We want a foldable quadcopter camera drone for people who film while travelling and won't carry a hard case. Plan on 200,000 a year. It's a 900 g class machine, so keep it under 1.1 kg ready to fly. Folded, it has to fit a bag pocket of 400 x 180 x 130 mm. You fold it by hand without tools, it stays put both open and folded, and it shouldn't take more than about 5 N at a motor to start the fold.

In the air I want 0.7 hours of steady forward flight in calm weather, on about 105 W. Our charger is built for 15.4 V packs, which are charged outside the aircraft and swapped without tools. Take 8 N as the full upward pull of each rotor when you size the structure. The camera is a bought three-lens module, about 23 x 28 x 15 mm and 20 g. It must look straight down and 30 degrees above the horizon, keep the picture level when the aircraft banks 40 degrees, and smooth out 20 degrees of yaw each way. Propeller buzz must not reach the picture. It also needs to see obstacles ahead, behind, above and below.

It's used outdoors in dry weather, from -10 to 40 °C. Give it a microSD slot and a USB-C socket for data. Customers will break propellers, so they must be able to change one with their fingers and not be able to put it on the wrong motor. The parts we have made to our own drawings should cost no more than $50 a drone in total; bought electronics, motors and cells are on a separate budget.

## Design

**What 0.7 hours demands**

105 W × 0.7 h is 73.5 Wh. Four lithium cells in series give 15.4 V; at 5 Ah they hold 77 Wh and weigh 290 g.

I plan for 958 g, so each rotor lifts 2.35 N in hover. A 234 mm rotor has a disc of 0.043 m², which gives an ideal power of 11.2 W, or 45 W for four. With a figure of merit of 0.55, motors at 85% and 10 W of electronics, hover takes about 106 W. At the full 1.1 kg, rotor power would rise by 23%. Flight time therefore limits the mass more tightly than the brief's limit does.

A 200 mm rotor would need about 122 W. A 260 mm rotor needs longer arms as well as longer blades, and would push the folded length past 400 mm.

**Getting four arms beside one body**

| Layout | Result |
|---|---|
| Fixed arms | Rear motor axes are 324 mm apart: too wide |
| All arms folding at one level | Front and rear arms cross in plan: they collide |
| Two levels, upright pins | The front leg's foot meets the open rear arm's root |
| Two levels, front pins leaning 8° forward | Chosen |

The lean lifts a folding front motor by about 30 mm and carries its foot over the rear arm. The front arms fold first, then the rear arms go underneath with their blades swung together. Folded, the drone measures about 351 × 160 × 115 mm. The lifted front rotors set the height.

Open, rotors on the same side stand 237 mm apart, just over one diameter, and their planes are 14 mm apart in height.

**Arms and hinges under 8 N**

Carbon tubes would be stiff, but each needs a bonded fitting at both ends. The $50 target favours a moulded channel with a bonded cover, which also hides the wires. Near the front arm's root the section is 8.3 × 7.2 mm and the moment is 8 N × 114 mm = 912 N mm. With 1.2 mm walls and the seam groove taken off, that is about 20 MPa, against roughly 100 MPa for moist PA6-GF30.

Each hinge turns on a 4 mm steel pin. If a front pin alone took the whole 8 × 135 = 1,080 N mm, it would see 172 MPa, below the yield of 304 stainless. A spring presses two face cams together, and they push the arm onto its stop at both ends. I estimate 0.5 N m to let go, or 4.0 N at a rear motor.

Disc springs draw each rear knuckle up on its lug with 210 N. Less the cam's 88 N, it tips on the rim's edges beside the wire channel at about 122 N × 8.4 mm = 1.0 N m; full thrust gives 8 N × 116 mm = 0.93 N m, before the arm's own weight is taken off. That margin leaves out the springs' and seats' tolerances and creep in the lug; the preload that remains must be worked out, and raised if it falls short. A front knuckle sits between two lugs with 0.2 mm of end play. Its screw seats on the pin's end, so it cannot clamp the hinge.

**Rotors**

Hover needs 20.4 W a shaft at 5,000 rpm (524 rad/s), or 0.039 N m. A direct-drive outrunner rated at 0.07 N m, with 0.12 N m peak, covers that without gears. Its 3 mm shaft runs in two 683 bearings. The inner rings are bonded on, because pressing them would load the balls.

The blades pivot freely and spin pulls them straight. Two finger screws with cone points wedge the hub down on the motor. Two pegs, mirrored for the other hand, keep a propeller off the wrong motor.

**A level, quiet picture**

Cropping the image electronically cannot recover a 40° bank without throwing away much of the frame, so the camera hangs on three driven axes: pan ±23°, roll ±50°, tilt from 90° down to 35° up. Even if all of its 100 g hung 12.5 mm off the pan axis, a 40° bank would ask 8 N mm of a motor rated at 20 N mm. At 30° up, though, the nose blocks the two tele lenses and begins only about 15° above the main lens's axis, within a wide lens's picture: it must be cut back, or the gimbal moved. The tilt range also leaves only 5° for nose-down flight, whose pitch is still to be worked out.

Four hollow silicone balls of 0.8 N/mm carry about 100 g, so the gimbal bounces at just under 30 Hz. Rotor shake at 83 Hz arrives at about a seventh.

**Heat and wires**

The video and radio modules give off 6 W into a finned plate. A fan moves about 0.3 l/s past the fins, which warms the air by some 17 K. A sealed body would lose that path, and dry-weather use allows openings.

Motor wires run inside the arms and round the hinge pins in a ring groove. The gimbal's loom passes through its hollow shafts. Peak current is about 34 A, on three 15 A battery blades a pole.

**Materials and processes at 200,000 a year**

| Pieces | Material | Process and what it asks |
|---|---|---|
| Belly, frame, arms and their covers, hubs, blades | PA6-GF30 | Injection moulding; draft, thin even walls |
| Top cover, camera lid, yoke caps, button | PC-ABS | Injection moulding |
| Battery case and cap | PC-ABS V0 | Injection moulding; flame retardant |
| Legs, windows, lamp lenses | PC | Injection moulding; front legs hold antennas |
| Blade tips | TPU | Moulded onto the blade; perforated tongue |
| Gimbal dampers | Silicone | Rubber moulding |
| Motor bases, bells, gimbal links, heat plate | Aluminium A380 | Die casting; fits, holes and the bells' slits are machined |
| Gimbal plate | Aluminium 5052-H32 | Stamping; flat |
| Hinge and blade pins, hub screws | Stainless 304 | Cold heading |
| Motor shafts | Stainless 420 | Headed, hardened, ground |
| Hinge cams | Sintered steel | Pressed lobes, no cutting |
| Inertial and cell pads | Foam | Die cutting |

Bought: motor windings and magnets, gimbal motors, bearings, cells, fan, cameras, radio and video modules, the other screws.

**Assembly and service**

Motors, legs and wires go into the arms before the covers close them. The belly takes windows, heat plate, boards and fan, then the rear arms. The front pins stand in the belly, take the front arms and guide the frame down with the gimbal already hung in it. Vision cameras, top cover, propellers and battery follow. The battery slides out aft after pressing two latches, about 6 N each. A worn motor is changed with its arm, since the leg that hides its screws is bonded on.

**Check against the brief**

| Target | Verdict |
|---|---|
| Under 1.1 kg | Met: 958 g |
| 400 × 180 × 130 mm folded | Met: about 351 × 160 × 115 mm |
| Folds by hand, stays put, 5 N | To be tested; about 4 N estimated; rests back up the front arms' folded stops but not the open ones, and rough handling is still to be tried |
| 0.7 h at 105 W | To be tested; the pack holds 0.73 h at 105 W, a thin reserve that cold or aged cells use up; they need more capacity, or the drone less power |
| 15.4 V, swapped without tools, charged outside | Met |
| 8 N a rotor | Arms and pins hold by calculation; rear preload to be worked out, moulded lugs to be tested |
| Camera module; down, 30° up, 40° bank, 20° yaw | Down, bank and yaw met: 90°, 50°, 23°; 30° up missed, as the nose blocks two lenses |
| No buzz in the picture | To be tested; about a seventh passes, and softer balls are needed if it shows |
| Obstacles on all sides | Met in layout: four corner fisheyes, two cameras up, two down |
| -10 to 40 °C, dry | To be tested; heat plate estimated at 67 °C on a 40 °C day |
| microSD, USB-C | Met, behind a tail flap |
| Propeller change by fingers, no mix-up | Pegs prevent mix-ups; finger torque to be tested, once the smooth 6.4 mm screw heads have a knurl |
| 200,000 a year | Served by moulding, casting, stamping and heading |
| $50 of made parts | Not shown until every made part is priced; moulded arms, headed pins and sintered cams serve it |

One fault and one danger remain in the front hinges. Above about 4 N of thrust a front knuckle can rock by up to a degree in its end play, which keeps the screw from jamming the hinge. This stays open: the play must be shimmed out, or its effect on steering worked out. And a folded front arm's stop bears an estimated 26 N at the motor, which a rough hand can exceed. The sleeve that carries this stop also keys the cam that holds the arm open, so damage done in folding could let the arm swing in flight. So each flank of the frame carries a moulded rest 0.5 mm behind the folded arm, above the rear arm and inside its blades. About 3 N at the motor bends the arm onto it, or 7 N if moulding errors add 1 mm to the gap, and the rest takes what comes beyond. A push of 60 N then puts about 100 N on the rest, which a web leads into a screw boss of the top cover, and 55 MPa in the arm. The same dog stops the open arm with nothing behind it; that side needs a rest too, or a stronger sleeve. No drone goes to a customer until front hinges have come through rough folding and opening undamaged.

design.py (build123d, millimetres) builds the pieces and their assembly, and ends with product, the parts list, where each made piece names the folder of its shop programs. Its other words: bodies: what moves as one, the first standing still; joins: how the copies of a body hold; joints: a tree, each at 0 in the pose drawn; stops: copies that meet at the end of a range; followers: pushed along until they touch; springs: their two ends; order: each copy with the way it comes from, and how far; show: about six seconds of the product at work; limbs: a latch, tab or flap that bends as part of its piece; yearly: how many are made in a year; spec: the ratings, loads, sizes and flows of such a product; drives: what moves each axis; balances: it walks, flies, swims or balances; harnesses: wires and cables with their ends, holds and runs, cut to length. Part 1 of 3:

FILE: design.py
"""Folding camera quadcopter of the 900 g class. The nose points to -y; right is +x."""
import math
from functools import cache

from build123d import *


# ---- General
WALL = 1.2
DRAFT = 1.0
PLAY = 0.2
BOND = 0.08  # the adhesive's gap in a bonded joint
SEAM_W, SEAM_DEPTH = 0.5, 0.25  # the fine lines on body, arms and yoke
BEARING_PRESS = 0.006  # by which a bearing's seat is smaller than its ring (M7)
BEARING_BOND = 0.02  # by which a shaft is smaller than its bearing's bore: it slips in without force, and retaining compound fills the gap
SCREW_D, PILOT_D, CLEAR_D, BOSS_D = 2.0, 1.6, 2.3, 4.0  # thread-forming body screws
TAIL_SCREW_D, TAIL_PILOT_D = 1.6, 1.2

# ---- Body: heights, and half plans from nose to tail
BELLY_Z, TAIL_Z, FLOOR_Z, NOSE_Z, DECK_Z, SEAM_Z, TOP_Z = 4, 6, 27, 52, 57.3, 60, 77
TAIL_Y = 108
BELLY_PLAN = [(30.1, -26), (33.2, -3), (33.5, 60), (33.2, TAIL_Y)]
BELLY_SIDE = [(-23.3, BELLY_Z), (68, BELLY_Z), (85, TAIL_Z), (115, TAIL_Z), (115, 40), (-31, 40), (-31, 11), (-23.6, 9)]
MOUTH_HALF, MOUTH_Z, MOUTH_R = 27, 11.4, 4
FRAME_PLANS = {
    FLOOR_Z: [(0, -93.9), (14.7, -91.8), (23.3, -79.0), (27.5, -38), (29.6, -24), (33.6, -3), (33.9, 60), (33.6, 104), (31.5, 108.4)],
    41: [(0, -94.2), (14.9, -92.1), (23.6, -79.1), (27.8, -38), (29.9, -24), (33.9, -3), (34.3, 60), (34.0, 104), (31.6, 108.7)],
    NOSE_Z: [(0, -94.4), (15.0, -92.3), (23.9, -79.2), (28.2, -38), (30.2, -24), (34.3, -3), (41.5, 60), (41.3, 97), (31.7, 108.9)],
    SEAM_Z: [(0, -94.7), (15.2, -92.6), (24.7, -79.5), (29.0, -38), (30.5, -24), (34.8, -3), (42.0, 60), (41.8, 97), (31.9, 109.1)]}
COVER_PLANS = {  # crown
    66: [(0, -93.4), (15.0, -91.9), (24.3, -79.3), (28.4, -38), (29.8, -24), (33.4, -3), (40.0, 60), (41.0, 97), (31.5, 108.6)],
    71: [(0, -85), (12.5, -83.5), (19.0, -72), (25.5, -38), (27.0, -24), (29.5, -3), (34.5, 60), (34.0, 94), (27, 104.5)],
    75: [(0, -73), (9.5, -72), (15.0, -63.5), (21.0, -38), (21.8, -24), (23.5, -3), (26.5, 60), (25.5, 88), (20, 97)],
    TOP_Z: [(0, -61), (7.0, -60), (11.5, -55), (14.5, -38), (15.0, -24), (16.2, -3), (18.0, 60), (17.0, 81), (13, 88)]}
CHEEK_Y, BROW_Y, BAY_Y = -20.5, -36.5, -18.5
BAY_PLAN = [(15.8, -81.3), (20.4, -73.5), (23.4, -45), (21.8, -37), (21.8, BAY_Y)]
DECK_OPENING = [(6.5, -60), (12.3, -52), (12.3, -35.5), (19, -27), (19, -19.8)]
FLOOR_OPENINGS = [[(10.8, -5.2), (10.8, -16.5), (25, -16.5), (25, 27)], [(25, 35), (25, 112)]]  # the tongue in front roofs the fan's hood
FRAME_SCREWS = [(29.2, -8.5), (30.4, 60), (30.2, 103)]
COVER_SCREWS, COVER_BOSS_Z, COVER_SEAT = [(8, -74), (34, 48), (35, 84)], 63, 1.8
WINDOW_D, WINDOW_YS, SLOT_SIZE, SLOT_Y, WINDOW_T, WINDOW_DEPTH = 19.4, (1, 55), (39.6, 9.6), 27, 1.3, 1.6
LANDING_X, LANDING_Y, LANDING_W = 20, 93, 7.4
FISHEYE_D, FISHEYE_BARREL, FISHEYE_DEPTH = 12.4, 7, 4
UP_CAMERA_X, UP_CAMERA_Y = 9, 62
BRACKET_SCREW = (6, -87.5)
LIPS = [(31.2, 32.3, 2, 52), (30.1, 31.3, 63.5, 72), (30.1, 31.3, 82, 88)]
LIP_H, SPRUE_AT, REAR_COAX_WAY = 1.4, (0, 31), (29.6, 93)
FRONT_LOOM_WAY, FRONT_LOOM_Z = [(23.2, -30.4), (27.7, -30.4), (28.5, -24), (28.8, -19), (23.2, -19)], 42.5
FRONT_LOOM_WINDOW = [(23.7, -30.2), (27.5, -30.2), (28.3, -23.5), (23.7, -23.5)]
REAR_LOOM_WAY = [(30, 73.5), (37.6, 73.5), (37.6, 81), (30, 81)]

# ---- Arms: hinge place, sweep, length, fold, heights; rows are x, y0, y1, z0, z1 along the arm
# The front pins lean forward, so that a folding front arm lifts its leg over the rear arm
FRONT = dict(pin=(33, -30.5), sweep=-40.5, length=135, fold=115, lean=8, knuckle=(27, 39.2), pod=(40, 53), head_z=22.3, pin_top=48.5, screw_z=48.5, rotor=42, seam=(20, 20),
             rows=[(4, -7, 5, 27.4, 35.6), (11, -6.6, 2.6, 28, 35.6), (21, -6.2, 2.1, 29, 36.2), (110, -4.1, 4, 39.9, 46), (122, -4.8, 4.8, 41.3, 49.6), (127, -5, 5, 41.5, 49.6)])
REAR = dict(pin=(44, 79), sweep=18, length=124, fold=-101, lean=0, knuckle=(8, 20.2), pod=(29, 39), head_z=7.4, pin_top=32.8, screw_z=32.8, rotor=133, seam=(21, 32),
            rows=[(5, -5.6, 6, 7, 19.4), (13, -5, 5, 7.3, 19.4), (21, -4.8, 4.8, 9, 20.6), (108, -5.3, 5.3, 29.6, 35.4), (111, -5.4, 5.4, 30.3, 35.9), (116, -5.6, 5.6, 30.5, 35.9)])
ARM_COVER_T = 1.0
KNUCKLE_R, CAM_BOSS_R, POD_R = 9.5, 5.3, 12.2
LOWER_LUG, LOWER_LUG_Z = [(25.4, -36.5), (39.5, -36.5), (43.6, -28), (43.3, -17), (30.5, -17), (29, -25.6), (23, -27.5), (23, -31.5)], (22, 25.4)
UPPER_LUG = {37: [(22.7, -41.3), (37.3, -41.3), (43.2, -35.4), (43.2, -26), (36, -19.6), (22.7, -19.6)],
             45: [(22.5, -41), (36.8, -41), (42.2, -35.6), (42.2, -26.4), (35.6, -20), (22.5, -20)],
             50: [(22.4, -38), (33, -38), (36.6, -34.5), (36.6, -28.5), (33, -22), (22.4, -22)]}
LUG_RELIEF = [(15, -46), (28.4, -46), (22.6, -36.8), (15, -36.8)]  # lets the gimbal swing by
ARM_REST, ARM_REST_Z = [(47.9, 45), (49.3, 45), (51, 51), (49.6, 51)], 51  # 0.5 mm behind a folded front arm: takes a rough push off the hinge's stop
REAR_LUG_CORES = [[(34.8, 61.6), (44, 67.6), (34.8, 71)], [(34.4, 82.6), (39, 88.1), (34.4, 88.1)]]
REAR_PIN_BOSS_D, REAR_PIN_BOSS_TOP, HINGE_COVER_T = 11, 33.3, 1
REAR_LUG, REAR_LUG_TOP = [(33, 58), (54.3, 71.6), (54.3, 84), (47.5, 89.8), (33, 89.8)], 26.4
ARM_TAIL = [(20, 4.1), (10, 8), (3.4, 14.6), (-1.2, 21.4), (-3.2, 15), (-3.6, 8), (8, 4.1)]

# ---- Hinge cartridge but for the pin's head
PIN_D, PIN_HOLE_D, PIN_SEAT_D, PIN_HEAD_D, PIN_HEAD_T, PIN_TAP = 4, 4.1, 3.97, 7, 1.2, 5.5
# The cams press an arm on its stop, open and folded; their lobes ride over each other for CAM_SPAN degrees, and both stops lie within that span
CAM_T, CAM_LIFT, CAM_LOBES, CAM_RAMP, CAM_SPAN = 2.9, 1, 2, 24, 131
CAM_D, CAM_CORE_D, CAM_KEYS, CAM_KEY_W = 8.6, 7.2, 6, 2.1  # a straight-sided spline: 13 MPa on its flanks when the arm lets go
SPRING_D, SPRING_WIRE, SPRING_COILS, SPRING_FITTED, SPRING_FREE = 7, 1.3, 2.5, 7.2, 8.6  # ground ends; 88 N on the stop, 130 N on the crest: the greased hinge lets go at 0.5 N m
SPRING_DEPTH = 9.4
END_PLAY = 0.2  # of a front knuckle under its upper lug: the screw seats on the pin's end, so that it can't clamp the arm
# Five DIN 2093 discs draw a rear knuckle's rim up on its lug with 210 N. Less the cam's 88 N, that holds 1 N m before the rim lifts; full thrust gives 0.87
DISC_STACK, DISC_WASHER = (4.2, 8, 2.25), (4.3, 8, 0.5)
DISC_SEAT_Z = REAR["screw_z"] - DISC_STACK[2] - DISC_WASHER[2]
STOP_ANGLE, STOP_HALF, STOP_RIB, STOP_RISE, GROOVE_DEPTH, KNUCKLE_FLOOR = 97, 30, 14, 4.4, 4.6, 1.4
GROOVE_R, CHAMBER_R = 5.55, 8.5

# ---- Legs: foot is (flat side's x, depth, half width, y); draw stands the leg upright
FRONT_LEG = dict(top=0, foot=(-8.7, 5.6, 7.8, 0), draw=(0, -17), turn=0)
REAR_LEG = dict(top=2.2, foot=(-2.2, 7, 8.8, 2.4), draw=(-4, -10.5), turn=30)
LEG_BEVEL = 1.8
LAMP_Z, LAMP_X, LAMP_SIZE, LAMP_BOARD = 33.8, 10.5, (12, 5.6), (10, 5, 0.8)
ANTENNA = (7, 18, 0.6)

# ---- Rotor motor, from the top of its pod
BASE_Z, BASE_T, BASE_PCD, TUBE_D, TUBE_TOP = -5.5, 3, 16, 9, 7.7
POD_FLOOR = 1.4
BEARING_683, BEARING_ZS, SHIM, BEARING_WAVE = (3, 7, 3), (-4.6, 4.4), (3.05, 4.2, 0.9), (3.1, 4.4, 0.5)
SHAFT_D, SHAFT_Z, COLLAR_D, COLLAR_T, CLIP, CLIP_GROOVE = 3, (-7.1, 18), 4.4, 0.8, (2.3, 6, 0.6), 0.7  # its upper end centres the propeller
JOURNAL_D = BEARING_683[0] - BEARING_BOND  # the shaft under its collar, in two 683 bearings
STATOR_D, STATOR_Z, STATOR_H, SLOTS, POLES, AIR_GAP, RING_D = 19, 0.6, 7, 12, 14, 0.2, 22.4
TOOTH_W, MAGNET_W, MAGNET_T = 1.6, 3.2, 0.6  # teeth of insulated electrical steel; the magnets are bonded in a soft steel ring
BELL_Z, BELL_TOP, BELL_BOSS_D = 0.4, 14.4, 6.6
SLIT_ZS, SLIT_W, SLIT_X = (7.2, 9.0, 10.8, 12.6), 0.8, 7.7
EAR_IN, EAR_OUT, EAR_R = 7.3, 10.6, 4.2

# ---- Propeller: blade rows are radius, leading edge, trailing edge, angle, thickness, height
ROTOR_Z, PIVOT_X, ROOT_T, ROOT_R, JAW_R, HUB_HALF, HUB_CAP_T = 19, 10.5, 3, 4.7, 5, 7.1, 2.8
BLADE_PIN_D, BLADE_PIN_HEAD, HUB_SCREW = 3, (5, 0.9), (3, 7, 6.4, 2.3)
RIVET_TAIL_D, RIVET_HOLLOW_D, RIVET_WASHER, BLADE_WAVE = 2.1, 1.4, (2.2, 5, 0.3), (3.2, 6, 0.5)  # the wave washer's 4 N give a blade 5 N mm of friction
HUB_CONE, HUB_CONE_ANGLE, HUB_THREAD, HUB_SCREW_GAP = (2.3, 2), 20, 3.8, 0.3  # each screw's cone wedges the hub down on the bell before its head can seat
HUB_KEYS, HUB_KEY_D, HUB_KEY_H = [(2.4, 4.4), (-2.4, -4.4)], 2, 2.2  # mirrored for the other hand, so that a propeller fits only its own motor
BLADE_ROWS = [(13.5, -3.3, 3.3, 0, 2.4, 0), (17.5, -8.2, 8, 4, 2.3, 0.3), (22, -10.8, 12, 9, 2.2, 0.9), (28, -12, 14.8, 13, 2.0, 1.4), (35, -12.7, 16.3, 14, 1.8, 1.2), (43, -12.8, 16.6, 14, 1.7, 0.8),
              (54, -12.3, 15.4, 14, 1.6, 0.3), (68, -11.2, 13.1, 14, 1.5, -0.1), (84, -9.9, 10.3, 13.5, 1.4, -0.3), (100, -8.4, 7.4, 12, 1.4, -0.3), (117, -6.8, 4.2, 10.5, 1.4, -0.2)]
BLADE_EDGE, BLADE_CAMBER, BLADE_SWING = 0.85, 0.035, (74, 70)
TIP_JOINT = [(107, -14), (107.5, -4), (111.5, -1), (113, 12)]
TIP_TONGUE, TIP_TONGUE_LOW = [(105, -6.1), (115.6, -5.3), (115.6, 1.2), (105, 2.4)], -0.2
TIP_STUDS, TIP_STUD_D = [(110.2, -3.8), (113.6, -3.5), (113.6, -0.5)], 1.6

# ---- Gimbal, from the point where tilt and roll axes cross
GIMBAL_Y, GIMBAL_Z, PAN_Y = -58.5, 23.5, -46
GIMBAL_MOTOR_D, GIMBAL_MOTOR_H, GIMBAL_PCD, GIMBAL_BORE, BEARING_MR85, GIMBAL_BEARING_ZS = 18, 8, 13, 4, (5, 8, 2), (0.5, 4)
GIMBAL_SHAFT_D = BEARING_MR85[0] - BEARING_BOND  # the rotors' shafts and the idler pin's end, in MR85 bearings
CHEEK_IN, CHEEK_OUT, CHEEK_R, YOKE_BACK, YOKE_T, YOKE_HALF_H = 19.7, 24.9, 11.6, 24, 5.7, 10.4
PAN_ARM_Z, PAN_ARM_T, PAN_ARM_HALF = 56.5, 4.2, 4.5
PLATE_T, PLATE_PLAN = 1.21, [(17.5, -66.5), (22.3, -42), (21.5, -35.5)]
DAMPERS, DAMPER_NECK, DAMPER_BORE = [(12.5, -61.5), (17, -40.5)], 5, 3.4
DAMPER_BALL, DAMPER_WALL = 9, 0.7  # hollow, of Shore A 30: 0.8 N/mm each, so the gimbal bounces at 30 Hz and feels a seventh of the rotors' 83 Hz
# Each axis meets a hard stop a little beyond the range that its controller uses
PAN_RANGE, ROLL_RANGE, TILT_RANGE, OVERRUN = (-23, 23), (-50, 50), (-90, 35), 2
STOP_POST_D, STOP_POST_R, PAN_SLOT_W, TILT_PIN, TILT_PIN_R = 2.6, 11.5, 4, (2, 6), 7.4
PLATE_Z = PAN_ARM_Z + PAN_ARM_T + GIMBAL_MOTOR_H
ROLL_FACE_Y = GIMBAL_Y + YOKE_BACK + GIMBAL_MOTOR_H
CAMERA_FRONT, CAMERA_BOTTOM, CAMERA_WAIST, CAMERA_TOP, LID_SLOPE, LID_H, FACE_T = -17.3, -13.3, 8, 18.6, 13, 2.3, 2.2
CAMERA_PLANS = [[(10.9, CAMERA_FRONT), (13, -12.4), (12.8, 11.6)], [(12.6, CAMERA_FRONT), (17.6, -11.8), (13.2, 12)], [(18.4, CAMERA_FRONT), (18.7, -11.7), (13.3, 12.85)]]
LID_CROWN = [(13.6, CAMERA_FRONT + 0.1), (13.9, -11.7), (10, 7.8)]
FACE_PLAN = [(10.7, CAMERA_BOTTOM), (12.3, CAMERA_WAIST), (18.4, CAMERA_TOP), (13.6, 21.2)]
EYE_PLAN = [(1, 15.2), (11.4, 8.9), (16.6, 18.3), (13.2, 20.1), (1, 20.1)]
MAIN_LENS_Z, MAIN_LENS_D, MAIN_RING_D, TELE_LENS, TELE_LENS_D = -0.8, 11, 17, (9, 14.8), 6

# ---- Boards and cooling
BOARD_Z, BOARD_T, THIN_BOARD_T = 16, 1.6, 0.8
MAIN_PLAN, MAIN_SCREWS = [(29.5, -5), (29.5, 55.5), (25, 60)], [(26, -1), (26, 52)]
MOTOR_PLAN, MOTOR_SCREWS = [(31, 64), (31, 99.8), (25, 101.2)], [(5, 67.2), (26.5, 96.7)]
TAIL_PLAN, TAIL_SCREWS, TAIL_BOARD_Z = [(10.5, 76.5), (10.5, 88), (14, 92), (14, 99), (23.5, 99), (23.5, 106.4)], [(11, 103)], 10.9
SAT_PLAN, SAT_SCREWS, SAT_Z = [(16, -2), (16, 36)], [(12.5, 1.5), (12.5, 32.5)], 68.3
IMU_PLAN, IMU_AT, IMU_PAD, IMU_WEIGHT = [(8, -8), (8, 8)], (0, 42), (6, 12, 4), (18, 18, 2.28)  # 6.4 g on a ring of soft foam, 25 kPa, bounce at 46 Hz
MODULE_X, MODULE_Y, VIDEO_MODULE, RADIO_MODULE, PAD_T = 17.5, 27, (19, 28, 2.5), (19, 20, 2.5), 0.75  # the pads are squeezed by a fifth
# All the fan's air, about 0.3 l/s, passes the fins: 6 W warm it by 17 K, and the plate stands at 67 C on a day of 40
HEAT_Z, HEAT_T, HEAT_END_Y, FIN_Z, FIN_T, FIN_XS = 11.5, 1.4, 55.5, 7.1, 1.6, (8, 11.8, 15.6, 19.4)
SHORT_FIN_XS, SHORT_FIN_YS, SKIRT_X, HOOD_HALF, HOOD_Y = (-4, 0, 4), [(9, 21), (33, 47)], 22.8, 9.4, -7.2
FAN, FAN_Z, FAN_PITCH = (20, 6), 16.9, 16
FLAP_BARB, FLAP_ANCHOR, FLAP_ANCHOR_D = 0.3, (12, 13.5), 1.8
PORT_OPENING = (-7, 7, 7.45, 14.9)  # round a USB-C socket and a microSD card

# ---- Battery
CELLS, CELL_PAD = (52, 88, 30), (44, 60, 3)  # the case leaves the stack 10% to swell at its closed end and 13% in the middle; soft foam holds it meanwhile
PACK_Z, PACK_FRONT, PACK_JOINT, PACK_BACK, PACK_HALF, PACK_HALF_H, PACK_DRAFT = 47, -8, 88, 117, 28.3, 18.6, 0.5
PACK_NOSE, PACK_LAP, PACK_STOP_X, PACK_STOP_Z = 0.8, 0.7, 6, 37
PACK_GUIDES, GUIDE_RAMP, GUIDE_Z = [(0, 56.5), (63.5, 87.5)], 8, 35
CHIN_HALF, CHIN_Z, CONTACT_Z, PACK_BOARD_Y = 12, 19, 24, 100
LATCH_W, LATCH_T, LATCH_ROOM, LATCH_BARB, LATCH_Y = 8, 2.7, 5.2, 1.2, 107.1  # 6 N on each pad frees the pack
PACK_BOARD_PLAN = [(10.3, 20.7), (10.3, 30.3), (26.3, 30.3), (26.3, 37.8), (21.4, 37.8), (21.4, 56.2), (26.3, 56.2), (26.3, 63.7)]
PACK_SCREWS, BUTTON_D, BUTTON_Z = [(22.6, 34), (22.6, 60)], 8, 50
BLADE_XS, BLADE_HOLE_D, LEAD_HOLE_D = [2.5 * (k - 3.5) for k in range(8)], 1.3, 3
SWITCH_H, SWITCH_TRAVEL, SWITCH_KEY_D, SWITCH_FLOOR, BUTTON_GAP = 1.5, 0.25, 2.2, 0.3, 0.3
GAUGE_HOLE_D = 1.6
GAUGE_LAMPS = [(x, BUTTON_Z + 7.5) for x in (-7.5, -2.5, 2.5, 7.5)]

# ---- Sockets: the nets from pin 1 on, and reference, place and turn on the boards
PINS = {"link": ["VBAT", "VBAT", "GND", "GND", "SCL", "SDA", "M2", "M4", "M3", "M1"],
        "tail": ["+3V3", "GND", "SD_D2", "SD_D3", "SD_CMD", "SD_CLK", "GND", "SD_D0", "SD_D1", "GND", "USB_DM", "USB_DP", "VBUS", "LANDING"],
        "satellite": ["+3V3", "GND", "GNSS_TX", "GNSS_RX", "SCL", "SDA"], "inertial": ["+3V3", "GND", "IMU_SCL", "IMU_SDA"],
        "gimbal": ["VGIMBAL", "GND", "GIMBAL"], "fan": ["VAUX", "FAN"], "lamp": ["VAUX", "LAMP"],
        "battery": ["VBAT", "VBAT", "VBAT", "SCL", "SDA", "GND", "GND", "GND"], "taps": ["TAP0", "TAP1", "TAP2", "TAP3", "TAP4", "NTC", "GND"]}
MAIN_SOCKETS = {"link": ("J1", (-8.5, 56), 0), "tail": ("J2", (9, 56), 0), "satellite": ("J3", (2, 20), 0), "inertial": ("J4", (-22, 42), 270),
                "gimbal": ("J5", (-13, 14), 0), "fan": ("J6", (0, 5), 0), "right lamp": ("J7", (20, 17), 0), "left lamp": ("J8", (-20, 17), 0)}
MAIN_COAX = {"CAM1": ("J9", (-9, 7), 180), "CAM2": ("J10", (14, 11), 0), "CAM3": ("J11", (8.5, 11), 0), "CAM4": ("J12", (19.5, 49), 0), "CAM5": ("J13", (-19.5, 49), 180),
             "CAM6": ("J14", (-5, 13.5), 180), "ANT1": ("J15", (20, 9), 0), "ANT2": ("J16", (-20, 9), 180)}
PHASE_PADS = {(motor, phase): (f"J{motor}{k + 1}", (side * 23, y + side * (1 - k) * 4.3))
              for motor, (side, y) in enumerate(((1, 71.6), (-1, 71.6), (1, 86.2), (-1, 86.2)), 1) for k, phase in enumerate("WVU")}
MOTOR_LINK, PLUG_PINS_Y, LAMP_PADS, CELL_LEAD = (0, 74), PACK_JOINT - 3.5, 4.2, (17, 52)


# ---------------------------------------------------------------- sketches and features
ADD, CUT, KEEP = Mode.ADD, Mode.SUBTRACT, Mode.INTERSECT
AFT = Plane((0, 0, 0), x_dir=(-1, 0, 0), z_dir=(0, 1, 0))
SIDES = (1, -1)


def polar(r, angle):
    return r * math.cos(math.radians(angle)), r * math.sin(math.radians(angle))


def slope(height, angle=DRAFT):
    return abs(height) * math.tan(math.radians(angle))


def both(half):
    """The points of the right side and their mirror images, in order round the outline."""
    return [*half, *[(-x, y) for x, y in reversed(half) if x]]


def sided(points, side):
    return [(side * x, y) for x, y in points]


def box_plan(x0, x1, y0, y1):
    return [(x0, y0), (x1, y0), (x1, y1), (x0, y1)]


def sideways(side):
    """The plane whose normal points out of that side, with z up in it."""
    return Plane((0, 0, 0), x_dir=(0, side, 0), z_dir=(side, 0, 0))


def outline(points, blend=0.0, inset=0.0):
    """A polygon, moved in by inset, whose corners are rounded over the length blend."""
    corners = [Vector(*p) for p in points]
    if sum(a.cross(b).Z for a, b in zip(corners, corners[1:] + corners[:1])) < 0:
        corners.reverse()
    turns = []
    for before, corner, after in zip(corners[-1:] + corners, corners, corners[1:] + corners[:1]):
        into, out = (corner - before).normalized(), (after - corner).normalized()
        half = math.atan2(into.cross(out).Z, into.dot(out)) / 2
        inward = Vector(0, 0, 1).cross(into + out).normalized()
        corner = corner + inward * (inset / math.cos(half))
        run = max(blend - inset * math.tan(half), blend / 4) if blend else 0
        turns.append((corner - into * run, corner + inward * (run * math.tan(half / 2)), corner + out * run))
    edges = []
    for turn, following in zip(turns, turns[1:] + turns[:1]):
        edges += [Edge.make_three_point_arc(*turn)] if blend else []
        edges.append(Edge.make_line(turn[2], following[0]))
    return Face(Wire(edges))


def prism(points, z0, z1, blend=0.0, draft=DRAFT, inset=0.0, on=Plane.XY, mode=ADD):
    """An outline at z0, drawn to z1 and narrowing by the draft."""
    if not draft:
        return extrude(on.offset(z0) * outline(points, blend, inset), z1 - z0, dir=on.z_dir, mode=mode)
    return loft([on.offset(z0) * outline(points, blend, inset), on.offset(z1) * outline(points, blend, inset + slope(z1 - z0, draft))], ruled=True, mode=mode)


def post(d, z0, z1, at=(0, 0), draft=0.0, on=Plane.XY, mode=ADD):
    """A round boss or hole of diameter d at z0, narrowing toward z1 by the draft; at is one place or a list of them."""
    height = abs(z1 - z0)
    tool = Solid.make_cone(d / 2, d / 2 - slope(height, draft), height) if draft else Solid.make_cylinder(d / 2, height)
    feet = [Plane(on.from_local_coords((x, y, z0)), x_dir=on.x_dir, z_dir=on.z_dir * math.copysign(1, z1 - z0)) for x, y in (at if isinstance(at, list) else [at])]
    return add([foot * tool for foot in feet], mode=mode)


def bore(d, z0, z1, at=(0, 0), draft=0.0, on=Plane.XY):
    return post(d, z0, z1, at, draft, on, CUT)


def oblong(size, z0, z1, at=(0, 0), draft=DRAFT, inset=0.0, turn=0, on=Plane.XY, mode=ADD):
    """A round-ended pad or slot at z0, narrowing toward z1."""
    with BuildSketch(on.offset(z0), mode=Mode.PRIVATE) as shape:
        with Locations(at):
            SlotOverall(size[0] - 2 * inset, size[1] - 2 * inset, rotation=turn)
    return extrude(shape.sketch, z1 - z0, taper=draft, mode=mode)


def turned(profile, at=(0, 0), mode=ADD):
    """A profile of (radius, z) revolved about the upright through at."""
    return revolve(Pos(*at) * (Plane.XZ * outline(profile)), Axis((*at, 0), (0, 0, 1)), mode=mode)


def wedge(r0, r1, a0, a1, at=(0, 0)):
    """The plan of a radial rib between two angles."""
    return [(at[0] + x, at[1] + y) for x, y in (polar(r0, a0), polar(r1, a0), polar(r1, a1), polar(r0, a1))]


def sector(r0, r1, a0, a1, z0, z1, draft, inner_draft):
    """A piece of a ring at z0, narrowing toward z1."""
    with BuildPart(mode=Mode.PRIVATE) as piece:
        prism(wedge(r0 / 2, 2 * r1, a0, a1), z0, z1, draft=draft)
        post(2 * r1, z0, z1, draft=draft, mode=KEEP)
        bore(2 * r0, z0, z1, draft=-inner_draft)
    add(piece.part)


def pilot(at, z, depth, on=Plane.XY, d=PILOT_D):
    """The cored hole for a thread-forming screw; a negative depth runs up from z."""
    bore(d + 0.1, z, z - depth, at, 0.5, on)


def other_hand(piece):
    with BuildPart() as part:
        add(mirror(piece, Plane.XZ, mode=Mode.PRIVATE))
    return part.part


# ---------------------------------------------------------------- body
def fisheye_plane(corner, side):
    """The plane on a bevelled corner of the seam, its normal looking out; corner 1 is the nose, 7 the tail."""
    a, b = (Vector(side * x, y, SEAM_Z) for x, y in FRAME_PLANS[SEAM_Z][corner:corner + 2])
    along = (b - a).normalized() * side
    return Plane((a + b) / 2, x_dir=along, z_dir=along.cross(Vector(0, 0, 1)))


FISHEYES = [fisheye_plane(corner, side) for corner in (1, 7) for side in SIDES]


def heading(arm, side, angle=0):
    """The direction in plan of an angle measured from the open arm."""
    return arm["sweep"] + angle if side > 0 else 180 - arm["sweep"] - angle


def leaning(arm, side=1):
    """From an arm's coordinates to its hinge's."""
    middle, turn = Pos(Z=sum(arm["knuckle"]) / 2), Rot(Z=heading(arm, side))
    return middle * turn.inverse() * Rot(X=arm["lean"]) * turn * middle.inverse()


def hinge_plane(arm, side=1):
    """z runs up the pin, x toward the open arm."""
    return Plane(Pos(side * arm["pin"][0], arm["pin"][1]) * Rot(Z=heading(arm, side)) * leaning(arm, side))


def cam_rise(arm):
    """How far the cams stand up each other's ramps with the arm on either stop."""
    return CAM_LIFT * (CAM_SPAN - abs(arm["fold"])) / 2 / CAM_RAMP


def cam_heights(arm):
    """Spring seat, back of the sliding cam and back of the fixed cam."""
    seat = arm["knuckle"][1] - SPRING_DEPTH
    return seat, seat + SPRING_FITTED, seat + SPRING_FITTED + 2 * CAM_T + CAM_LIFT + cam_rise(arm)


def dog_angle(arm):
    """Where the stop dog and a lobe of the sliding cam lie, from the arm."""
    return -math.copysign(STOP_ANGLE, arm["fold"])


def fixed_cam_angle(arm):
    return dog_angle(arm) + arm["fold"] / 2


def cam_section(grow=0.0):
    """The cams' spline; each ramp runs out over one of its keys."""
    with BuildSketch(mode=Mode.PRIVATE) as section:
        with PolarLocations(CAM_CORE_D / 2, CAM_KEYS, 180 / CAM_KEYS):
            Rectangle(CAM_CORE_D / 2, CAM_KEY_W + 2 * grow)
        Circle(CAM_CORE_D / 2 + grow)
        Circle(CAM_D / 2 + grow, mode=KEEP)
    return section.sketch


def spline(z0, z1, grow0, grow1, on=Plane.XY, turn=0, mode=ADD):
    """The spline from z0 to z1, grown by a play at each end."""
    return loft([on.offset(z) * (Rot(Z=turn) * cam_section(grow).face()) for z, grow in ((z0, grow0), (z1, grow1))], ruled=True, mode=mode)


def hinge_socket(arm):
    """In a lug: the ring groove for the loom with its two stop ribs, and the keyed pocket of the fixed cam"""
    on, z, draft = hinge_plane(arm), arm["knuckle"][1], arm["lean"] + DRAFT
    way, back, mouth = math.copysign(1, arm["fold"]), cam_heights(arm)[2], on.offset(z).origin
    with BuildPart(mode=Mode.PRIVATE) as groove:
        post(2 * CHAMBER_R, z - 0.1, z + GROOVE_DEPTH, draft=draft, on=on)
        bore(2 * GROOVE_R, mouth.Z - 1, mouth.Z + GROOVE_DEPTH + 1, (mouth.X, mouth.Y), -2.5)
        for face, beyond in ((-way * (STOP_ANGLE + STOP_HALF), -way), (arm["fold"] - way * (STOP_ANGLE - STOP_HALF), way)):
            rib = lambda height, ahead, behind: on.offset(height) * outline(wedge(GROOVE_R - 1.2, CHAMBER_R + 0.5, face - beyond * ahead, face + beyond * (STOP_RIB + behind)))
            loft([rib(z - PLAY, 0, 0), rib(z + GROOVE_DEPTH + 0.1, 0.7, draft)], ruled=True, mode=CUT)
    add(groove.part, mode=CUT)
    floor = on.offset(back) * (Rot(Z=fixed_cam_angle(arm)) * cam_section(0.05).face())
    spread = slope(back - z, arm["lean"]) / 2
    loft([floor, Pos(Y=-spread) * (on.offset(z - 0.1) * (Rot(Z=fixed_cam_angle(arm)) * cam_section(0.12 + spread).face()))], ruled=True, mode=CUT)
    bore(CAM_D + 0.35 + 2 * spread, z - 0.1, back - CAM_T + 0.1, draft=draft, on=on)


@cache
def belly_skin(inset=0.0):
    with BuildPart(mode=Mode.PRIVATE) as skin:
        prism(both(BELLY_PLAN), BELLY_Z - 1, FLOOR_Z + bool(inset), 1.6, -DRAFT, inset)
        prism(BELLY_SIDE, -50, 50, 1.0, 0, inset, Plane.YZ, KEEP)
    return skin.part


def centre_line(skin, y0, y1, z0, z1):
    """The fine line that runs down the middle of a skin."""
    with BuildPart(mode=Mode.PRIVATE) as line:
        prism(box_plan(-SEAM_W, SEAM_W / 2, y0, y1), z0, z1, draft=0)
        add(skin(SEAM_DEPTH), mode=CUT)
    add(line.part, mode=CUT)


def landing_slot(z0, z1, x, inset=0.0, draft=DRAFT, mode=ADD):
    length = 2 * (TAIL_Y - LANDING_Y)
    oblong((length, LANDING_W), z0, z1, (x, TAIL_Y), draft, inset, 90, mode=mode)


def make_belly_shell(drilled=True):
    floor, ledge = BELLY_Z + WALL, BELLY_Z + WINDOW_DEPTH
    hinge, seat, rear_z, windows = hinge_plane(FRONT), FRONT["knuckle"][0], REAR["knuckle"][1], [(0, y) for y in WINDOW_YS]
    with BuildPart() as part:
        add(belly_skin())
        split(bisect_by=Plane.YZ)
        centre_line(belly_skin, -32, TAIL_Y + 1, BELLY_Z - 1, MOUTH_Z + 1)
        prism(LOWER_LUG, *LOWER_LUG_Z[::-1], 1.6, 2)
        prism(REAR_LUG, rear_z, REAR_LUG_TOP, 1.5, 4)
        prism([(33, 94), (35.6, 94), (35.6, 99.5), (33, 102)], FLOOR_Z, REAR["knuckle"][0], 0.4, 0.6)  # fairing behind the arm's tail
        add(belly_skin(WALL), mode=CUT)
        prism(both([(MOUTH_HALF - 0.4, MOUTH_Z), (MOUTH_HALF + 0.6, FLOOR_Z + 8)]), -26.7, -23, MOUTH_R, 0, on=AFT, mode=CUT)  # air intake
        with BuildPart():  # the wall is doubled where the hinge lugs bend it
            prism(box_plan(MOTOR_PLAN[0][0] + 0.4, 36, FRAME_SCREWS[1][1], FRAME_SCREWS[2][1]), FLOOR_Z, BELLY_Z, draft=-0.6)
            prism([(27.8, -27), (36, -27), (36, BAY_Y - WALL), (28.6, BAY_Y - WALL)], FLOOR_Z, BELLY_Z, draft=-0.6)
            add(belly_skin(WALL / 3), mode=KEEP)
        # hinge seats
        bore(2 * (KNUCKLE_R + 1), FLOOR_Z + 1, LOWER_LUG_Z[1], FRONT["pin"], 3)
        with BuildPart():
            prism([(27.5, -35.5), (39, -35.5), (39, -23.5), (30.6, -23.5), (30, -27), (27.5, -28)], LOWER_LUG_Z[1], FLOOR_Z + 2, 1, 3)
            bore(4 * KNUCKLE_R, seat, seat + 5, on=hinge)
        bore(PIN_HEAD_D + 0.3, FRONT["head_z"] + PIN_HEAD_T, FRONT["head_z"] - 1, draft=-FRONT["lean"] - DRAFT, on=hinge)
        if drilled:
            bore(PIN_SEAT_D, FRONT["head_z"], seat + 1, on=hinge)
        hinge_socket(REAR)
        post(REAR_PIN_BOSS_D, REAR_LUG_TOP, REAR_PIN_BOSS_TOP, REAR["pin"], DRAFT)
        bore(DISC_STACK[1] + 0.3, DISC_SEAT_Z, REAR_PIN_BOSS_TOP, REAR["pin"], -DRAFT)
        bore(PIN_D + PLAY, rear_z, DISC_SEAT_Z, REAR["pin"])
        for pocket in REAR_LUG_CORES:
            prism(pocket, REAR_LUG_TOP, rear_z + WALL, 1.6, 2, mode=CUT)
        prism(REAR_LOOM_WAY, FLOOR_Z + 1, rear_z + 0.9, 0.6, 3, mode=CUT)
        landing_slot(TAIL_Z - 0.5, TAIL_Z + WALL + 0.1, LANDING_X, mode=CUT)
        # guides of the grille, air outlets, and bosses for frame, heat plate and boards
        for y in (BAY_Y - WALL - 0.25, BAY_Y + WALL + 0.25):
            prism(box_plan(28.2, 30.6, y, y + WALL), 21, floor - 0.1, draft=-0.6)
        for x in (16, 19.5, 23):
            oblong((13, 2.4), TAIL_Y + 1, TAIL_Y - 1.6, (-x, 18.7), 3, turn=90, on=AFT, mode=CUT)
        for places, top, foot in ((FRAME_SCREWS, FLOOR_Z, 20.5), (MAIN_SCREWS, HEAT_Z, floor), (MOTOR_SCREWS, BOARD_Z, 9.5), (TAIL_SCREWS, TAIL_BOARD_Z, TAIL_Z + 0.9)):
            for at in places:
                post(BOSS_D, top, (TAIL_Z if at[1] > 85 else BELLY_Z) + WALL / 2, at, -0.6)
                if top == FLOOR_Z:
                    with BuildPart():
                        prism(box_plan(at[0], 36, at[1] - 1.7, at[1] + 1.7), top, BELLY_Z, draft=-0.6)
                        add(belly_skin(WALL / 2), mode=KEEP)
            pilot(places, top, top - foot, d=TAIL_PILOT_D if places is TAIL_SCREWS else PILOT_D)
        mirror(about=Plane.YZ)
        # glazing rebates
        post(WINDOW_D + 2 * WALL, floor - 0.1, ledge + WALL, windows, 3)
        oblong(SLOT_SIZE, floor - 0.1, ledge + WALL, (0, SLOT_Y), 3, -WALL)
        with BuildPart(mode=CUT):
            post(WINDOW_D, BELLY_Z, ledge, windows, 3)
            post(WINDOW_D - 4, ledge, ledge + WALL, windows, 3)
            oblong(SLOT_SIZE, BELLY_Z, ledge, (0, SLOT_Y), 3)
            oblong(SLOT_SIZE, ledge, ledge + WALL, (0, SLOT_Y), 3, 1.5)
            # tail openings for battery contacts, USB-C socket and microSD card
            prism(both([(CHIN_HALF + 0.3, CHIN_Z - 0.3), (CHIN_HALF + 0.8, FLOOR_Z + 3)]), TAIL_Y - 2, TAIL_Y + 1, 1, 0, on=AFT)
            prism(box_plan(*PORT_OPENING), TAIL_Y + 1, TAIL_Y - 1.4, 1, on=AFT)
            post(FLAP_ANCHOR_D + 0.1, TAIL_Y + 1, TAIL_Y - 1.4, FLAP_ANCHOR, DRAFT, AFT)
    return part.part


@cache
def frame_skin(inset=0.0):
    """The tub from floor to seam, stepped up over the front knuckles and under the nose, less the gimbal bay."""
    seat = hinge_plane(FRONT).offset(FRONT["knuckle"][1]).origin
    cheek = [(y, seat.Z + (y - seat.Y) * slope(1, FRONT["lean"]) + 0.3) for y in (BROW_Y, CHEEK_Y)]
    steps = [(CHEEK_Y + 1.1, FLOOR_Z), (120, FLOOR_Z), (120, 70), (-100, 70), (-100, NOSE_Z), (BROW_Y - 0.3, NOSE_Z), *cheek]
    with BuildPart(mode=Mode.PRIVATE) as skin:
        loft([Pos(Z=z) * outline(both(plan), 1.8, inset * (1.15 if 40 < z < SEAM_Z else 1)) for z, plan in FRAME_PLANS.items()], ruled=True)
        prism(steps, -50, 50, 0, 0, inset, Plane.YZ, KEEP)
        prism(both(BAY_PLAN), FLOOR_Z - 1, DECK_Z + inset, 1.5, DRAFT, -inset, mode=CUT)
    return skin.part


def battery_opening(z0, z1):
    """The half of the tail opening that runs from z0 out through the seam at z1"""
    prism(box_plan(-PACK_HALF - PLAY, PACK_HALF + PLAY, TAIL_Y - 3, TAIL_Y + 5), z0, z1, draft=-0.5, mode=CUT)


def make_main_frame(drilled=True):
    floor, deck, hinge = FLOOR_Z + WALL, DECK_Z + WALL, hinge_plane(FRONT)
    boss_x, boss_y = COVER_SCREWS[1]
    with BuildPart() as part:
        add(frame_skin())
        prism(box_plan(36, 49.6, boss_y - 0.7, boss_y + 0.7), SEAM_Z, ARM_REST_Z)  # the folded arm's rest: a rib and its pad
        prism(ARM_REST, SEAM_Z, ARM_REST_Z, 0.4)
        add(frame_skin(WALL), mode=CUT)
        split(bisect_by=Plane.YZ)
        centre_line(frame_skin, -100, PAN_Y, NOSE_Z - 1, SEAM_Z)
        for plan in FLOOR_OPENINGS:
            prism(both(plan), floor + 0.1, FLOOR_Z - 0.1, 2, 3, mode=CUT)
        battery_opening(floor, SEAM_Z + 1)
        oblong((9, 4.6), floor + 0.1, FLOOR_Z - 0.1, REAR_COAX_WAY, 3, turn=90, mode=CUT)
        prism(both(DECK_OPENING), deck + 0.1, DECK_Z - 0.1, 2, 3, mode=CUT)
        for eye in FISHEYES[::2]:
            bore(FISHEYE_BARREL + 0.1, 1, -2, on=eye)
        with BuildPart():
            loft([Pos(Z=z) * outline(plan, 2.4) for z, plan in UPPER_LUG.items()], ruled=True)
            post(5 * KNUCKLE_R, FRONT["knuckle"][1] + END_PLAY, FRONT["screw_z"], on=hinge, mode=KEEP)
            prism(LUG_RELIEF, FLOOR_Z, NOSE_Z, mode=CUT)
        hinge_socket(FRONT)
        if drilled:
            bore(PIN_HOLE_D, FRONT["knuckle"][1], FRONT["screw_z"] + 1, on=hinge)
        prism(FRONT_LOOM_WAY, NOSE_Z - 1, FRONT_LOOM_Z, 0.6, mode=CUT)
        prism(FRONT_LOOM_WINDOW, min(UPPER_LUG), FRONT_LOOM_Z + 0.1, 0.6, mode=CUT)
        post(3.6, FLOOR_Z, FLOOR_Z - LIP_H, SPRUE_AT, 3)
        # the battery's rail, its side guides with their ramps and its stop; the lips that locate and brace the belly, and bosses
        prism([(0, floor - 0.1), (PACK_JOINT, floor - 0.1), (PACK_JOINT, floor + 0.1), (0, floor + 0.1 + slope(PACK_JOINT, PACK_DRAFT))], 25.1, 26.1, draft=0, on=Plane.YZ)
        flank = lambda y: PACK_HALF + PLAY - slope(PACK_JOINT - y, PACK_DRAFT)
        for y0, y1 in PACK_GUIDES:
            ramp = y1 - GUIDE_RAMP
            prism([(flank(y0), y0), (33.2, y0), (33.2, y0 + WALL), (flank(y0) + WALL, y0 + WALL), (flank(ramp) + WALL, ramp - 0.3), (33.2, y1 - 2.3), (33.2, y1), (flank(ramp), ramp)],
                  floor - 0.1, GUIDE_Z, draft=0.6)
        for y in (16, 32):
            prism(box_plan(flank(y) + WALL / 2, 33.4, y - 0.6, y + 0.6), floor - 0.1, GUIDE_Z, draft=0.6)
        with BuildPart():
            prism(box_plan(PACK_STOP_X - 0.8, PACK_STOP_X + 0.8, BAY_Y + WALL / 3, PACK_FRONT + 1), floor - 0.1, PACK_STOP_Z, draft=0.6)
            prism(box_plan(0, PACK_HALF, PACK_FRONT, 0), FLOOR_Z, SEAM_Z, draft=0, mode=CUT)
        for lip in LIPS:
            prism(box_plan(*lip), FLOOR_Z + 0.1, FLOOR_Z - LIP_H, draft=3)
        with BuildPart():
            post(BOSS_D, SEAM_Z, FLOOR_Z, COVER_SCREWS[1:], -0.6)
            prism(box_plan(boss_x, 44, boss_y - 0.8, boss_y + 0.8), 40, SEAM_Z, draft=0.6)  # leads the push on the rest into the boss
            add(frame_skin(WALL / 2), mode=KEEP)
        post(BOSS_D, SEAM_Z, deck - 0.1, COVER_SCREWS[0], -0.6)
        post(BOSS_D, SEAM_Z, COVER_BOSS_Z, COVER_SCREWS, 0.6)
        post(BOSS_D, deck, NOSE_Z + WALL / 2, BRACKET_SCREW, -0.6)
        pilot(COVER_SCREWS, COVER_BOSS_Z, 4.8)
        pilot(BRACKET_SCREW, deck, 5.3)
        bore(DAMPER_NECK, DECK_Z, deck, DAMPERS)
        bore(CLEAR_D, FLOOR_Z, floor, FRAME_SCREWS)
        mirror(about=Plane.YZ)
    return part.part


@cache
def cover_skin(inset=0.0):
    """An upright band on the seam, and a flowing crown on it."""
    inward, lower = (1, 0.85, 0.5, 0.25), (0.35, 0.7, 0.92, 1)
    levels = [Pos(Z=z - inset * down) * outline(both(plan), 1.8, inset * across) for (z, plan), across, down in zip(COVER_PLANS.items(), inward, lower)]
    with BuildPart(mode=Mode.PRIVATE) as skin:
        loft([Pos(Z=SEAM_Z) * outline(both(FRAME_PLANS[SEAM_Z]), 1.8, inset), levels[0]], ruled=True)
        loft(levels)
    return skin.part


def make_top_cover():
    pack_top = PACK_Z + PACK_HALF_H
    with BuildPart() as part:
        add(cover_skin())
        split(bisect_by=Plane.YZ)
        centre_line(cover_skin, -100, -90, SEAM_Z, TOP_Z)
        with BuildPart(mode=CUT):  # the room inside, less screw wells, board bosses and the battery's guide
            add(cover_skin(WALL))
            with BuildPart(mode=CUT):
                post(6.4, COVER_BOSS_Z - 1, TOP_Z, COVER_SCREWS, -DRAFT)
                post(BOSS_D, SAT_Z + THIN_BOARD_T, TOP_Z, SAT_SCREWS, -DRAFT)
                with BuildPart():
                    prism(box_plan(21.4, 22.5, 42, 102), pack_top + PLAY, TOP_Z, draft=-0.6)
                    prism([(PACK_JOINT, pack_top), (103, pack_top), (103, pack_top + 5)], 20, 24, draft=0, on=Plane.YZ, mode=CUT)
        with BuildPart(mode=CUT):
            post(4.2, COVER_BOSS_Z + COVER_SEAT, TOP_Z, COVER_SCREWS, -DRAFT)
            post(BOSS_D + 0.3, COVER_BOSS_Z - 1, COVER_BOSS_Z, COVER_SCREWS, 5)
            post(CLEAR_D, COVER_BOSS_Z, COVER_BOSS_Z + COVER_SEAT, COVER_SCREWS)
            post(6.2, TOP_Z - WALL - 0.1, TOP_Z + 0.1, (UP_CAMERA_X, UP_CAMERA_Y), -3)
            for eye in FISHEYES[::2]:
                post(FISHEYE_BARREL + 0.1, 1, -2.5, on=eye)
        pilot(SAT_SCREWS, SAT_Z + THIN_BOARD_T, -6)
        battery_opening(pack_top + PLAY, SEAM_Z - 1)
        mirror(about=Plane.YZ)
    return part.part


def make_hinge_cover():
    """Closes a rear lug; turned over, it serves the other side"""
    with BuildPart() as part:
        prism([(34.1, 59.4), (53.8, 71.9), (53.8, 83.8), (47.3, 89.3), (34.1, 89.3)], 0, HINGE_COVER_T, 1.3, 0)
        bore(REAR_PIN_BOSS_D + PLAY, 0, HINGE_COVER_T, REAR["pin"])
    return part.part


def make_round_window():
    r = WINDOW_D / 2 - 0.25
    with BuildPart() as part:
        turned([(0, 0), (r - 0.6, 0), (r - 0.05, 0.5), (r, WINDOW_T), (0, WINDOW_T)])
    return part.part


def make_slot_window():
    with BuildPart() as part:
        oblong(SLOT_SIZE, WINDOW_T, 0, draft=3, inset=0.25)
        chamfer(part.faces().sort_by(Axis.Z)[0].edges(), 0.5)
    return part.part


def make_landing_lens():
    with BuildPart() as part:
        landing_slot(WALL + 0.1, 0, 0, 0.08)
        prism(box_plan(-6, 6, TAIL_Y, 130), -1, 3, draft=0, mode=CUT)
    return part.part


def make_port_flap():
    """Hangs by a strap on a barbed peg in the tail wall, and is pulled open by the tab at its other end"""
    (_, edge, low, high), (x, y), r = PORT_OPENING, FLAP_ANCHOR, FLAP_ANCHOR_D / 2
    with BuildPart() as part:
        prism(box_plan(*PORT_OPENING), 0, 1, 1, 3, -0.6)
        prism(box_plan(*PORT_OPENING), 0, -0.5, 1, inset=-0.02)
        hook = [(edge - 1.1, -0.5), (edge - 0.05, -0.5), (edge - 0.05, -WALL - 0.1), (edge + FLAP_BARB, -WALL - 0.1), (edge - 0.1, -WALL - 0.55), (edge - 1.05, -WALL - 0.55)]
        for side in SIDES:
            prism(sided(hook, side), -low - 1.2, -TAIL_BOARD_Z + 0.3, draft=0, on=Plane.XZ)
        prism(box_plan(edge, x + 2, y - 2.2, y + 2.2), 0, 0.7, 1, 3)
        turned([(0, 0), (r, 0), (r, -WALL - 0.15), (r + 0.6, -WALL - 0.15), (r - 0.3, -WALL - 1.6), (0, -WALL - 1.6)], FLAP_ANCHOR)
        prism(box_plan(-edge - 0.4, 1.2 - edge, high - 5.2, high - 0.4), 1, 3.5, 0.5, 3)
    return part.part

def make_intake_grille():
    """Lies in its own plane: y is the height, and z runs aft from the front face."""
    with BuildPart() as part:
        prism(both([(29.6, BELLY_Z + WALL), (29.9, FLOOR_Z - 0.1)]), WALL, 0, 0.6, 2)
        prism(box_plan(-0.8, 0.8, 6, FLOOR_Z - 1), 0, -0.8, 0.4, 10)
        for side in SIDES:
            for x, length in ((2, 18), (5, 15), (8, 10)):  # slots before the fan only, so that its air must go aft
                oblong((length, 2), 0, WALL, (side * x, FAN_Z), 3, turn=90, mode=CUT)
            bore(CLEAR_D, 0, WALL, (side * FAN_PITCH / 2, FAN_Z - FAN_PITCH / 2))
    return part.part


def make_vision_bracket():
    deck, eye = DECK_Z + WALL, FISHEYES[0]
    spot = lambda across, depth: tuple(eye.from_local_coords((across, 0, -FISHEYE_DEPTH - depth)))[:2]
    with BuildPart() as part:
        prism(both([(10.5, -90.5), spot(-4, 0), spot(4, 0), spot(4, 3), (8, -83.5)]), deck, deck + 1.5, 0.6, 1.5)
        for side in SIDES:
            for a, b in ((-3.6, -1.4), (1.4, 3.6)):
                prism(sided([spot(a, 0.05), spot(b, 0.05), spot(b, 2), spot(a, 2)], side), deck + 1.4, deck + 4.2, 0.4, 1.5)
        for at in both([BRACKET_SCREW]):
            bore(2.6, deck + 1.5, deck, at, 3)
    return part.part


def make_heat_plate():
    """A hood behind the fan turns its air down under the plate; two skirts and the belly keep it between the fins"""
    top, front, outlet, fan = HEAT_Z + HEAT_T, BAY_Y + WALL + 0.3, BAY_Y + WALL + FAN[1] + 0.3, FAN[0] / 2 + 0.3
    fin = lambda x, y0, y1, z: prism(box_plan(x - FIN_T / 2, x + FIN_T / 2, y0, y1), HEAT_Z, z, 0.6, 2.5)
    with BuildPart() as part:
        prism(both([(fan, outlet), (fan, front), (SKIRT_X + 2, front), (SKIRT_X + 2, -4.5), (29.5, -4.5), (29.5, HEAT_END_Y)]), HEAT_Z, top, 1, 2)
        prism(box_plan(-HOOD_HALF - 2, HOOD_HALF + 2, outlet + 0.1, HOOD_Y + 2), top, FLOOR_Z - 0.3, 0.6, 1.5)
        prism(box_plan(-HOOD_HALF, HOOD_HALF, front, HOOD_Y), HEAT_Z, FLOOR_Z, 1, -2, mode=CUT)
        for side in SIDES:
            fin(side * SKIRT_X, front + 0.2, HEAT_END_Y - 1.5, BELLY_Z + WALL + 0.3)
            for x in FIN_XS:
                fin(side * x, -1, HEAT_END_Y - 1.5, FIN_Z)
        for x in SHORT_FIN_XS:
            for y0, y1 in SHORT_FIN_YS:
                fin(x, y0, y1, FIN_Z)
        post(5.4, top, BOARD_Z, both(MAIN_SCREWS), 2)
        bore(2.9, BOARD_Z, HEAT_Z, both(MAIN_SCREWS), 2.5)
        for y, half, reach in (*((y, 4.7, 4.7) for y in WINDOW_YS), (SLOT_Y, 6.45, 3.45)):
            prism(box_plan(-half, half, y - reach, y + reach), top, HEAT_Z, 0.8, 3, mode=CUT)
    return part.part


# ---------------------------------------------------------------- arms, hinges and legs
def beam(arm, low, high, inset=0.0, blend=0.0, draft=2, rows=None, mode=ADD):
    """A loft along the arm; low and high give each section's heights from its row's z0 and z1."""
    sections = []
    for x, y0, y1, z0, z1 in rows or arm["rows"]:
        lean = lambda z: inset + (z1 - ARM_COVER_T - z) * math.tan(math.radians(draft))
        a, b = low(z0, z1), high(z0, z1)
        sections.append(Plane.YZ.offset(x) * outline([(y0 + lean(a), a), (y1 - lean(a), a), (y1 - lean(b), b), (y0 + lean(b), b)], blend))
    return loft(sections, ruled=True, mode=mode)


def above_rim(arm, lift=0.0, mode=ADD):
    """All that lies over the joint between an arm and its cover."""
    line = [(x, z1 - ARM_COVER_T + lift) for x, _, _, _, z1 in arm["rows"][1:-1]]
    return prism([(-60, line[0][1]), *line, (200, line[-1][1]), (200, 120), (-60, 120)], -70, 70, draft=0, on=Plane.XZ, mode=mode)


def barrel(r, z0, waist, z1, at=(0, 0), edge=0.0):
    """A drum that is widest at the parting."""
    low = r - slope(waist - z0)
    turned([(0, z0), *([(low - edge, z0)] if edge else []), (low, z0 + edge), (r, waist), (r - slope(z1 - waist), z1), (0, z1)], at)


def cam_boss(arm, stop, reach, sunk=0.0):
    """The guide of spring and sliding cam, with the dog that stops the arm"""
    low, high, seat = arm["knuckle"][0], arm["knuckle"][1] - PLAY, cam_heights(arm)[0]
    post(2 * CAM_BOSS_R, high, low + KNUCKLE_FLOOR - sunk, draft=-0.6)
    sector(CAM_BOSS_R - 0.5, reach, stop - STOP_HALF, stop + STOP_HALF, high, low + KNUCKLE_FLOOR - sunk, -0.6, 0)
    sector(GROOVE_R + 0.25, min(reach, CHAMBER_R - PLAY), stop - STOP_HALF, stop + STOP_HALF, high, high + STOP_RISE, DRAFT, 2.5)
    spline(high, seat, PLAY / 2, PLAY / 2 - slope(SPRING_DEPTH, 0.52), turn=stop, mode=CUT)
    bore(PIN_D + PLAY, low - 1, seat)


def sleeve_spigot(play, on=Plane.XY, mode=ADD):
    """Keys the sleeve in the knuckle's floor, where it is bonded."""
    low = FRONT["knuckle"][0]
    spline(low + KNUCKLE_FLOOR, low - play, play, play - slope(KNUCKLE_FLOOR + play, FRONT["lean"] + DRAFT), on, mode=mode)


def make_hinge_sleeve():
    """Stands at the pin's lean in a front knuckle"""
    with BuildPart() as part:
        sleeve_spigot(0)
        cam_boss(FRONT, 0, CHAMBER_R - 0.85)
    return part.part


def arm_shell(arm):
    (low, high), top, pod, hinge = arm["knuckle"], arm["pod"][1], (arm["length"], 0), Plane(leaning(arm))
    base, (root_rim, pod_rim) = top + BASE_Z, (arm["rows"][k][4] - ARM_COVER_T for k in (0, -1))
    with BuildPart() as part:
        beam(arm, lambda z0, z1: z0, lambda z0, z1: z1 + 2, blend=0.9)
        above_rim(arm, mode=CUT)
        with BuildPart(mode=CUT):  # the fine seam near the root
            (x0, x1), (_, _, _, z0, z1) = arm["seam"], arm["rows"][2]
            prism([(0, z0 - 1), (0.7, z0 - 1), (x1 - x0 + 0.7, z1 + 3), (x1 - x0, z1 + 3)], -12, 12, draft=0, on=Plane(Pos(x0, 0) * Rot(Z=-arm["sweep"]) * Plane.XZ.location))
            beam(arm, lambda z0, z1: z0 + SEAM_DEPTH, lambda z0, z1: z1 + 4, SEAM_DEPTH, 0.8, mode=CUT)
        with BuildPart() as knuckle:
            barrel(KNUCKLE_R, low - 2, root_rim, high + 2)
            post(4 * KNUCKLE_R, low, high, on=hinge, mode=KEEP)
            chamfer(knuckle.faces().sort_by(Axis.Z)[0].edges(), 0.5)
        barrel(POD_R, arm["pod"][0] + WALL, pod_rim, top, pod)
        # wire channel, knuckle chamber and motor seat
        if arm is REAR:
            prism(ARM_TAIL, low + 3, low + 0.2, 0.3, 2)
        beam(arm, lambda z0, z1: z0 + WALL, lambda z0, z1: z1 + 6, WALL, 0.4, mode=CUT)
        with BuildPart(mode=CUT):
            post(2 * CHAMBER_R, high + 2, low - 2, draft=0.7)
            bore(4 * KNUCKLE_R, low - 5, low + KNUCKLE_FLOOR, on=hinge)
        if arm is REAR:
            cam_boss(arm, dog_angle(arm), KNUCKLE_R - 0.7, 1.25)
            bore(PIN_HEAD_D + 0.6, low, arm["head_z"] + PIN_HEAD_T, draft=3)
        else:
            sleeve_spigot(0.05, Plane(leaning(arm) * Rot(Z=dog_angle(arm))), CUT)
        bore(2 * (POD_R - WALL), top, base, pod, DRAFT)
        bore(2 * (POD_R - WALL), arm["pod"][0] + WALL, base - POD_FLOOR, pod, DRAFT)
        oblong((14.2, 7), base, base - POD_FLOOR, (pod[0] - 3.6, 0), 3, mode=CUT)
        for x, y in (polar(BASE_PCD / 2, a) for a in (0, 120, 240)):
            bore(CLEAR_D, base, base - POD_FLOOR, (pod[0] + x, y))
    return part.part


def arm_cover(arm):
    pod = (arm["length"], 0)
    with BuildPart() as part:
        beam(arm, lambda z0, z1: z1 - 3, lambda z0, z1: z1, blend=0.6, draft=-2)
        above_rim(arm, mode=KEEP)
        beam(arm, lambda z0, z1: z1 - ARM_COVER_T - 0.4, lambda z0, z1: z1 - 0.5, WALL + BOND)  # rim and tongue are bonded with epoxy
        bore(2 * KNUCKLE_R + 1, 0, 60)  # room to swing down, once the other end is under the motor's bell
        bore(2 * POD_R + 0.1, 0, 60, pod)
        for r, foot, at, z1, top in ((KNUCKLE_R, 0.8, (0, 0), arm["rows"][0][4], arm["knuckle"][1]), (POD_R, 0.3, pod, arm["rows"][-1][4], arm["pod"][1])):
            with BuildPart():  # upstands close the gaps in knuckle and pod
                turned([(r - WALL + 0.1, z1 - ARM_COVER_T - 0.4), (r + foot, z1 - ARM_COVER_T - 0.4), (r + foot, z1 - 0.2), (r, z1 - 0.1), (r - 0.1, top), (r - WALL + 0.2, top)], at)
                beam(arm, lambda z0, z1: z0, lambda z0, z1: z1 + 6, WALL + 0.12, draft=-DRAFT, mode=KEEP)
        bore(3 * KNUCKLE_R, arm["knuckle"][1] - 0.6, 60, on=Plane(leaning(arm)))  # only the knuckle's own rim bears on the lug
    return part.part


@cache
def make_front_right_arm():
    return arm_shell(FRONT)


def make_front_left_arm():
    return other_hand(make_front_right_arm())


@cache
def make_rear_right_arm():
    return arm_shell(REAR)


def make_rear_left_arm():
    return other_hand(make_rear_right_arm())


@cache
def make_front_right_arm_cover():
    return arm_cover(FRONT)


def make_front_left_arm_cover():
    return other_hand(make_front_right_arm_cover())


@cache
def make_rear_right_arm_cover():
    return arm_cover(REAR)


def make_rear_left_arm_cover():
    return other_hand(make_rear_right_arm_cover())


def make_hinge_cam():
    foot, crest = (CAM_SPAN / 4 + way * CAM_RAMP / 2 for way in SIDES)
    with BuildPart() as part:
        for middle in range(0, 360, 360 // CAM_LOBES):
            loft([Rot(Z=middle + angle) * (Plane.XZ * outline(box_plan(1, CAM_D / 2 + 1, 0, CAM_T + lift))) for angle, lift in ((-foot, 0), (-crest, CAM_LIFT), (crest, CAM_LIFT), (foot, 0))], ruled=True)
        post(CAM_D + 4, 0, CAM_T)
        extrude(cam_section(), CAM_T + CAM_LIFT, mode=KEEP)
        bore(PIN_HOLE_D, 0, CAM_T + CAM_LIFT)
    return part.part


def hinge_pin_profile(arm):
    length, r, head = arm["pin_top"] - arm["head_z"], PIN_D / 2, PIN_HEAD_D / 2
    return [(0, 0), (head - 0.3, 0), (head, 0.3), (head, PIN_HEAD_T), (r, PIN_HEAD_T), (r, length - 0.8), (r - 0.4, length), (0, length)]


def hinge_pin(arm):
    length = arm["pin_top"] - arm["head_z"]
    with BuildPart() as part:
        turned(hinge_pin_profile(arm))
        turned([(0, length - PIN_TAP - 1.7), (0.8, length - PIN_TAP - 1.2), (0.8, length - PIN_TAP), (1, length - PIN_TAP), (1, length), (0, length)], mode=CUT)  # M2
    return part.part


def make_front_hinge_pin():
    return hinge_pin(FRONT)


def make_rear_hinge_pin():
    return hinge_pin(REAR)


def make_hinge_spring():
    return ring(SPRING_D - 2 * SPRING_WIRE, SPRING_D, SPRING_FITTED)
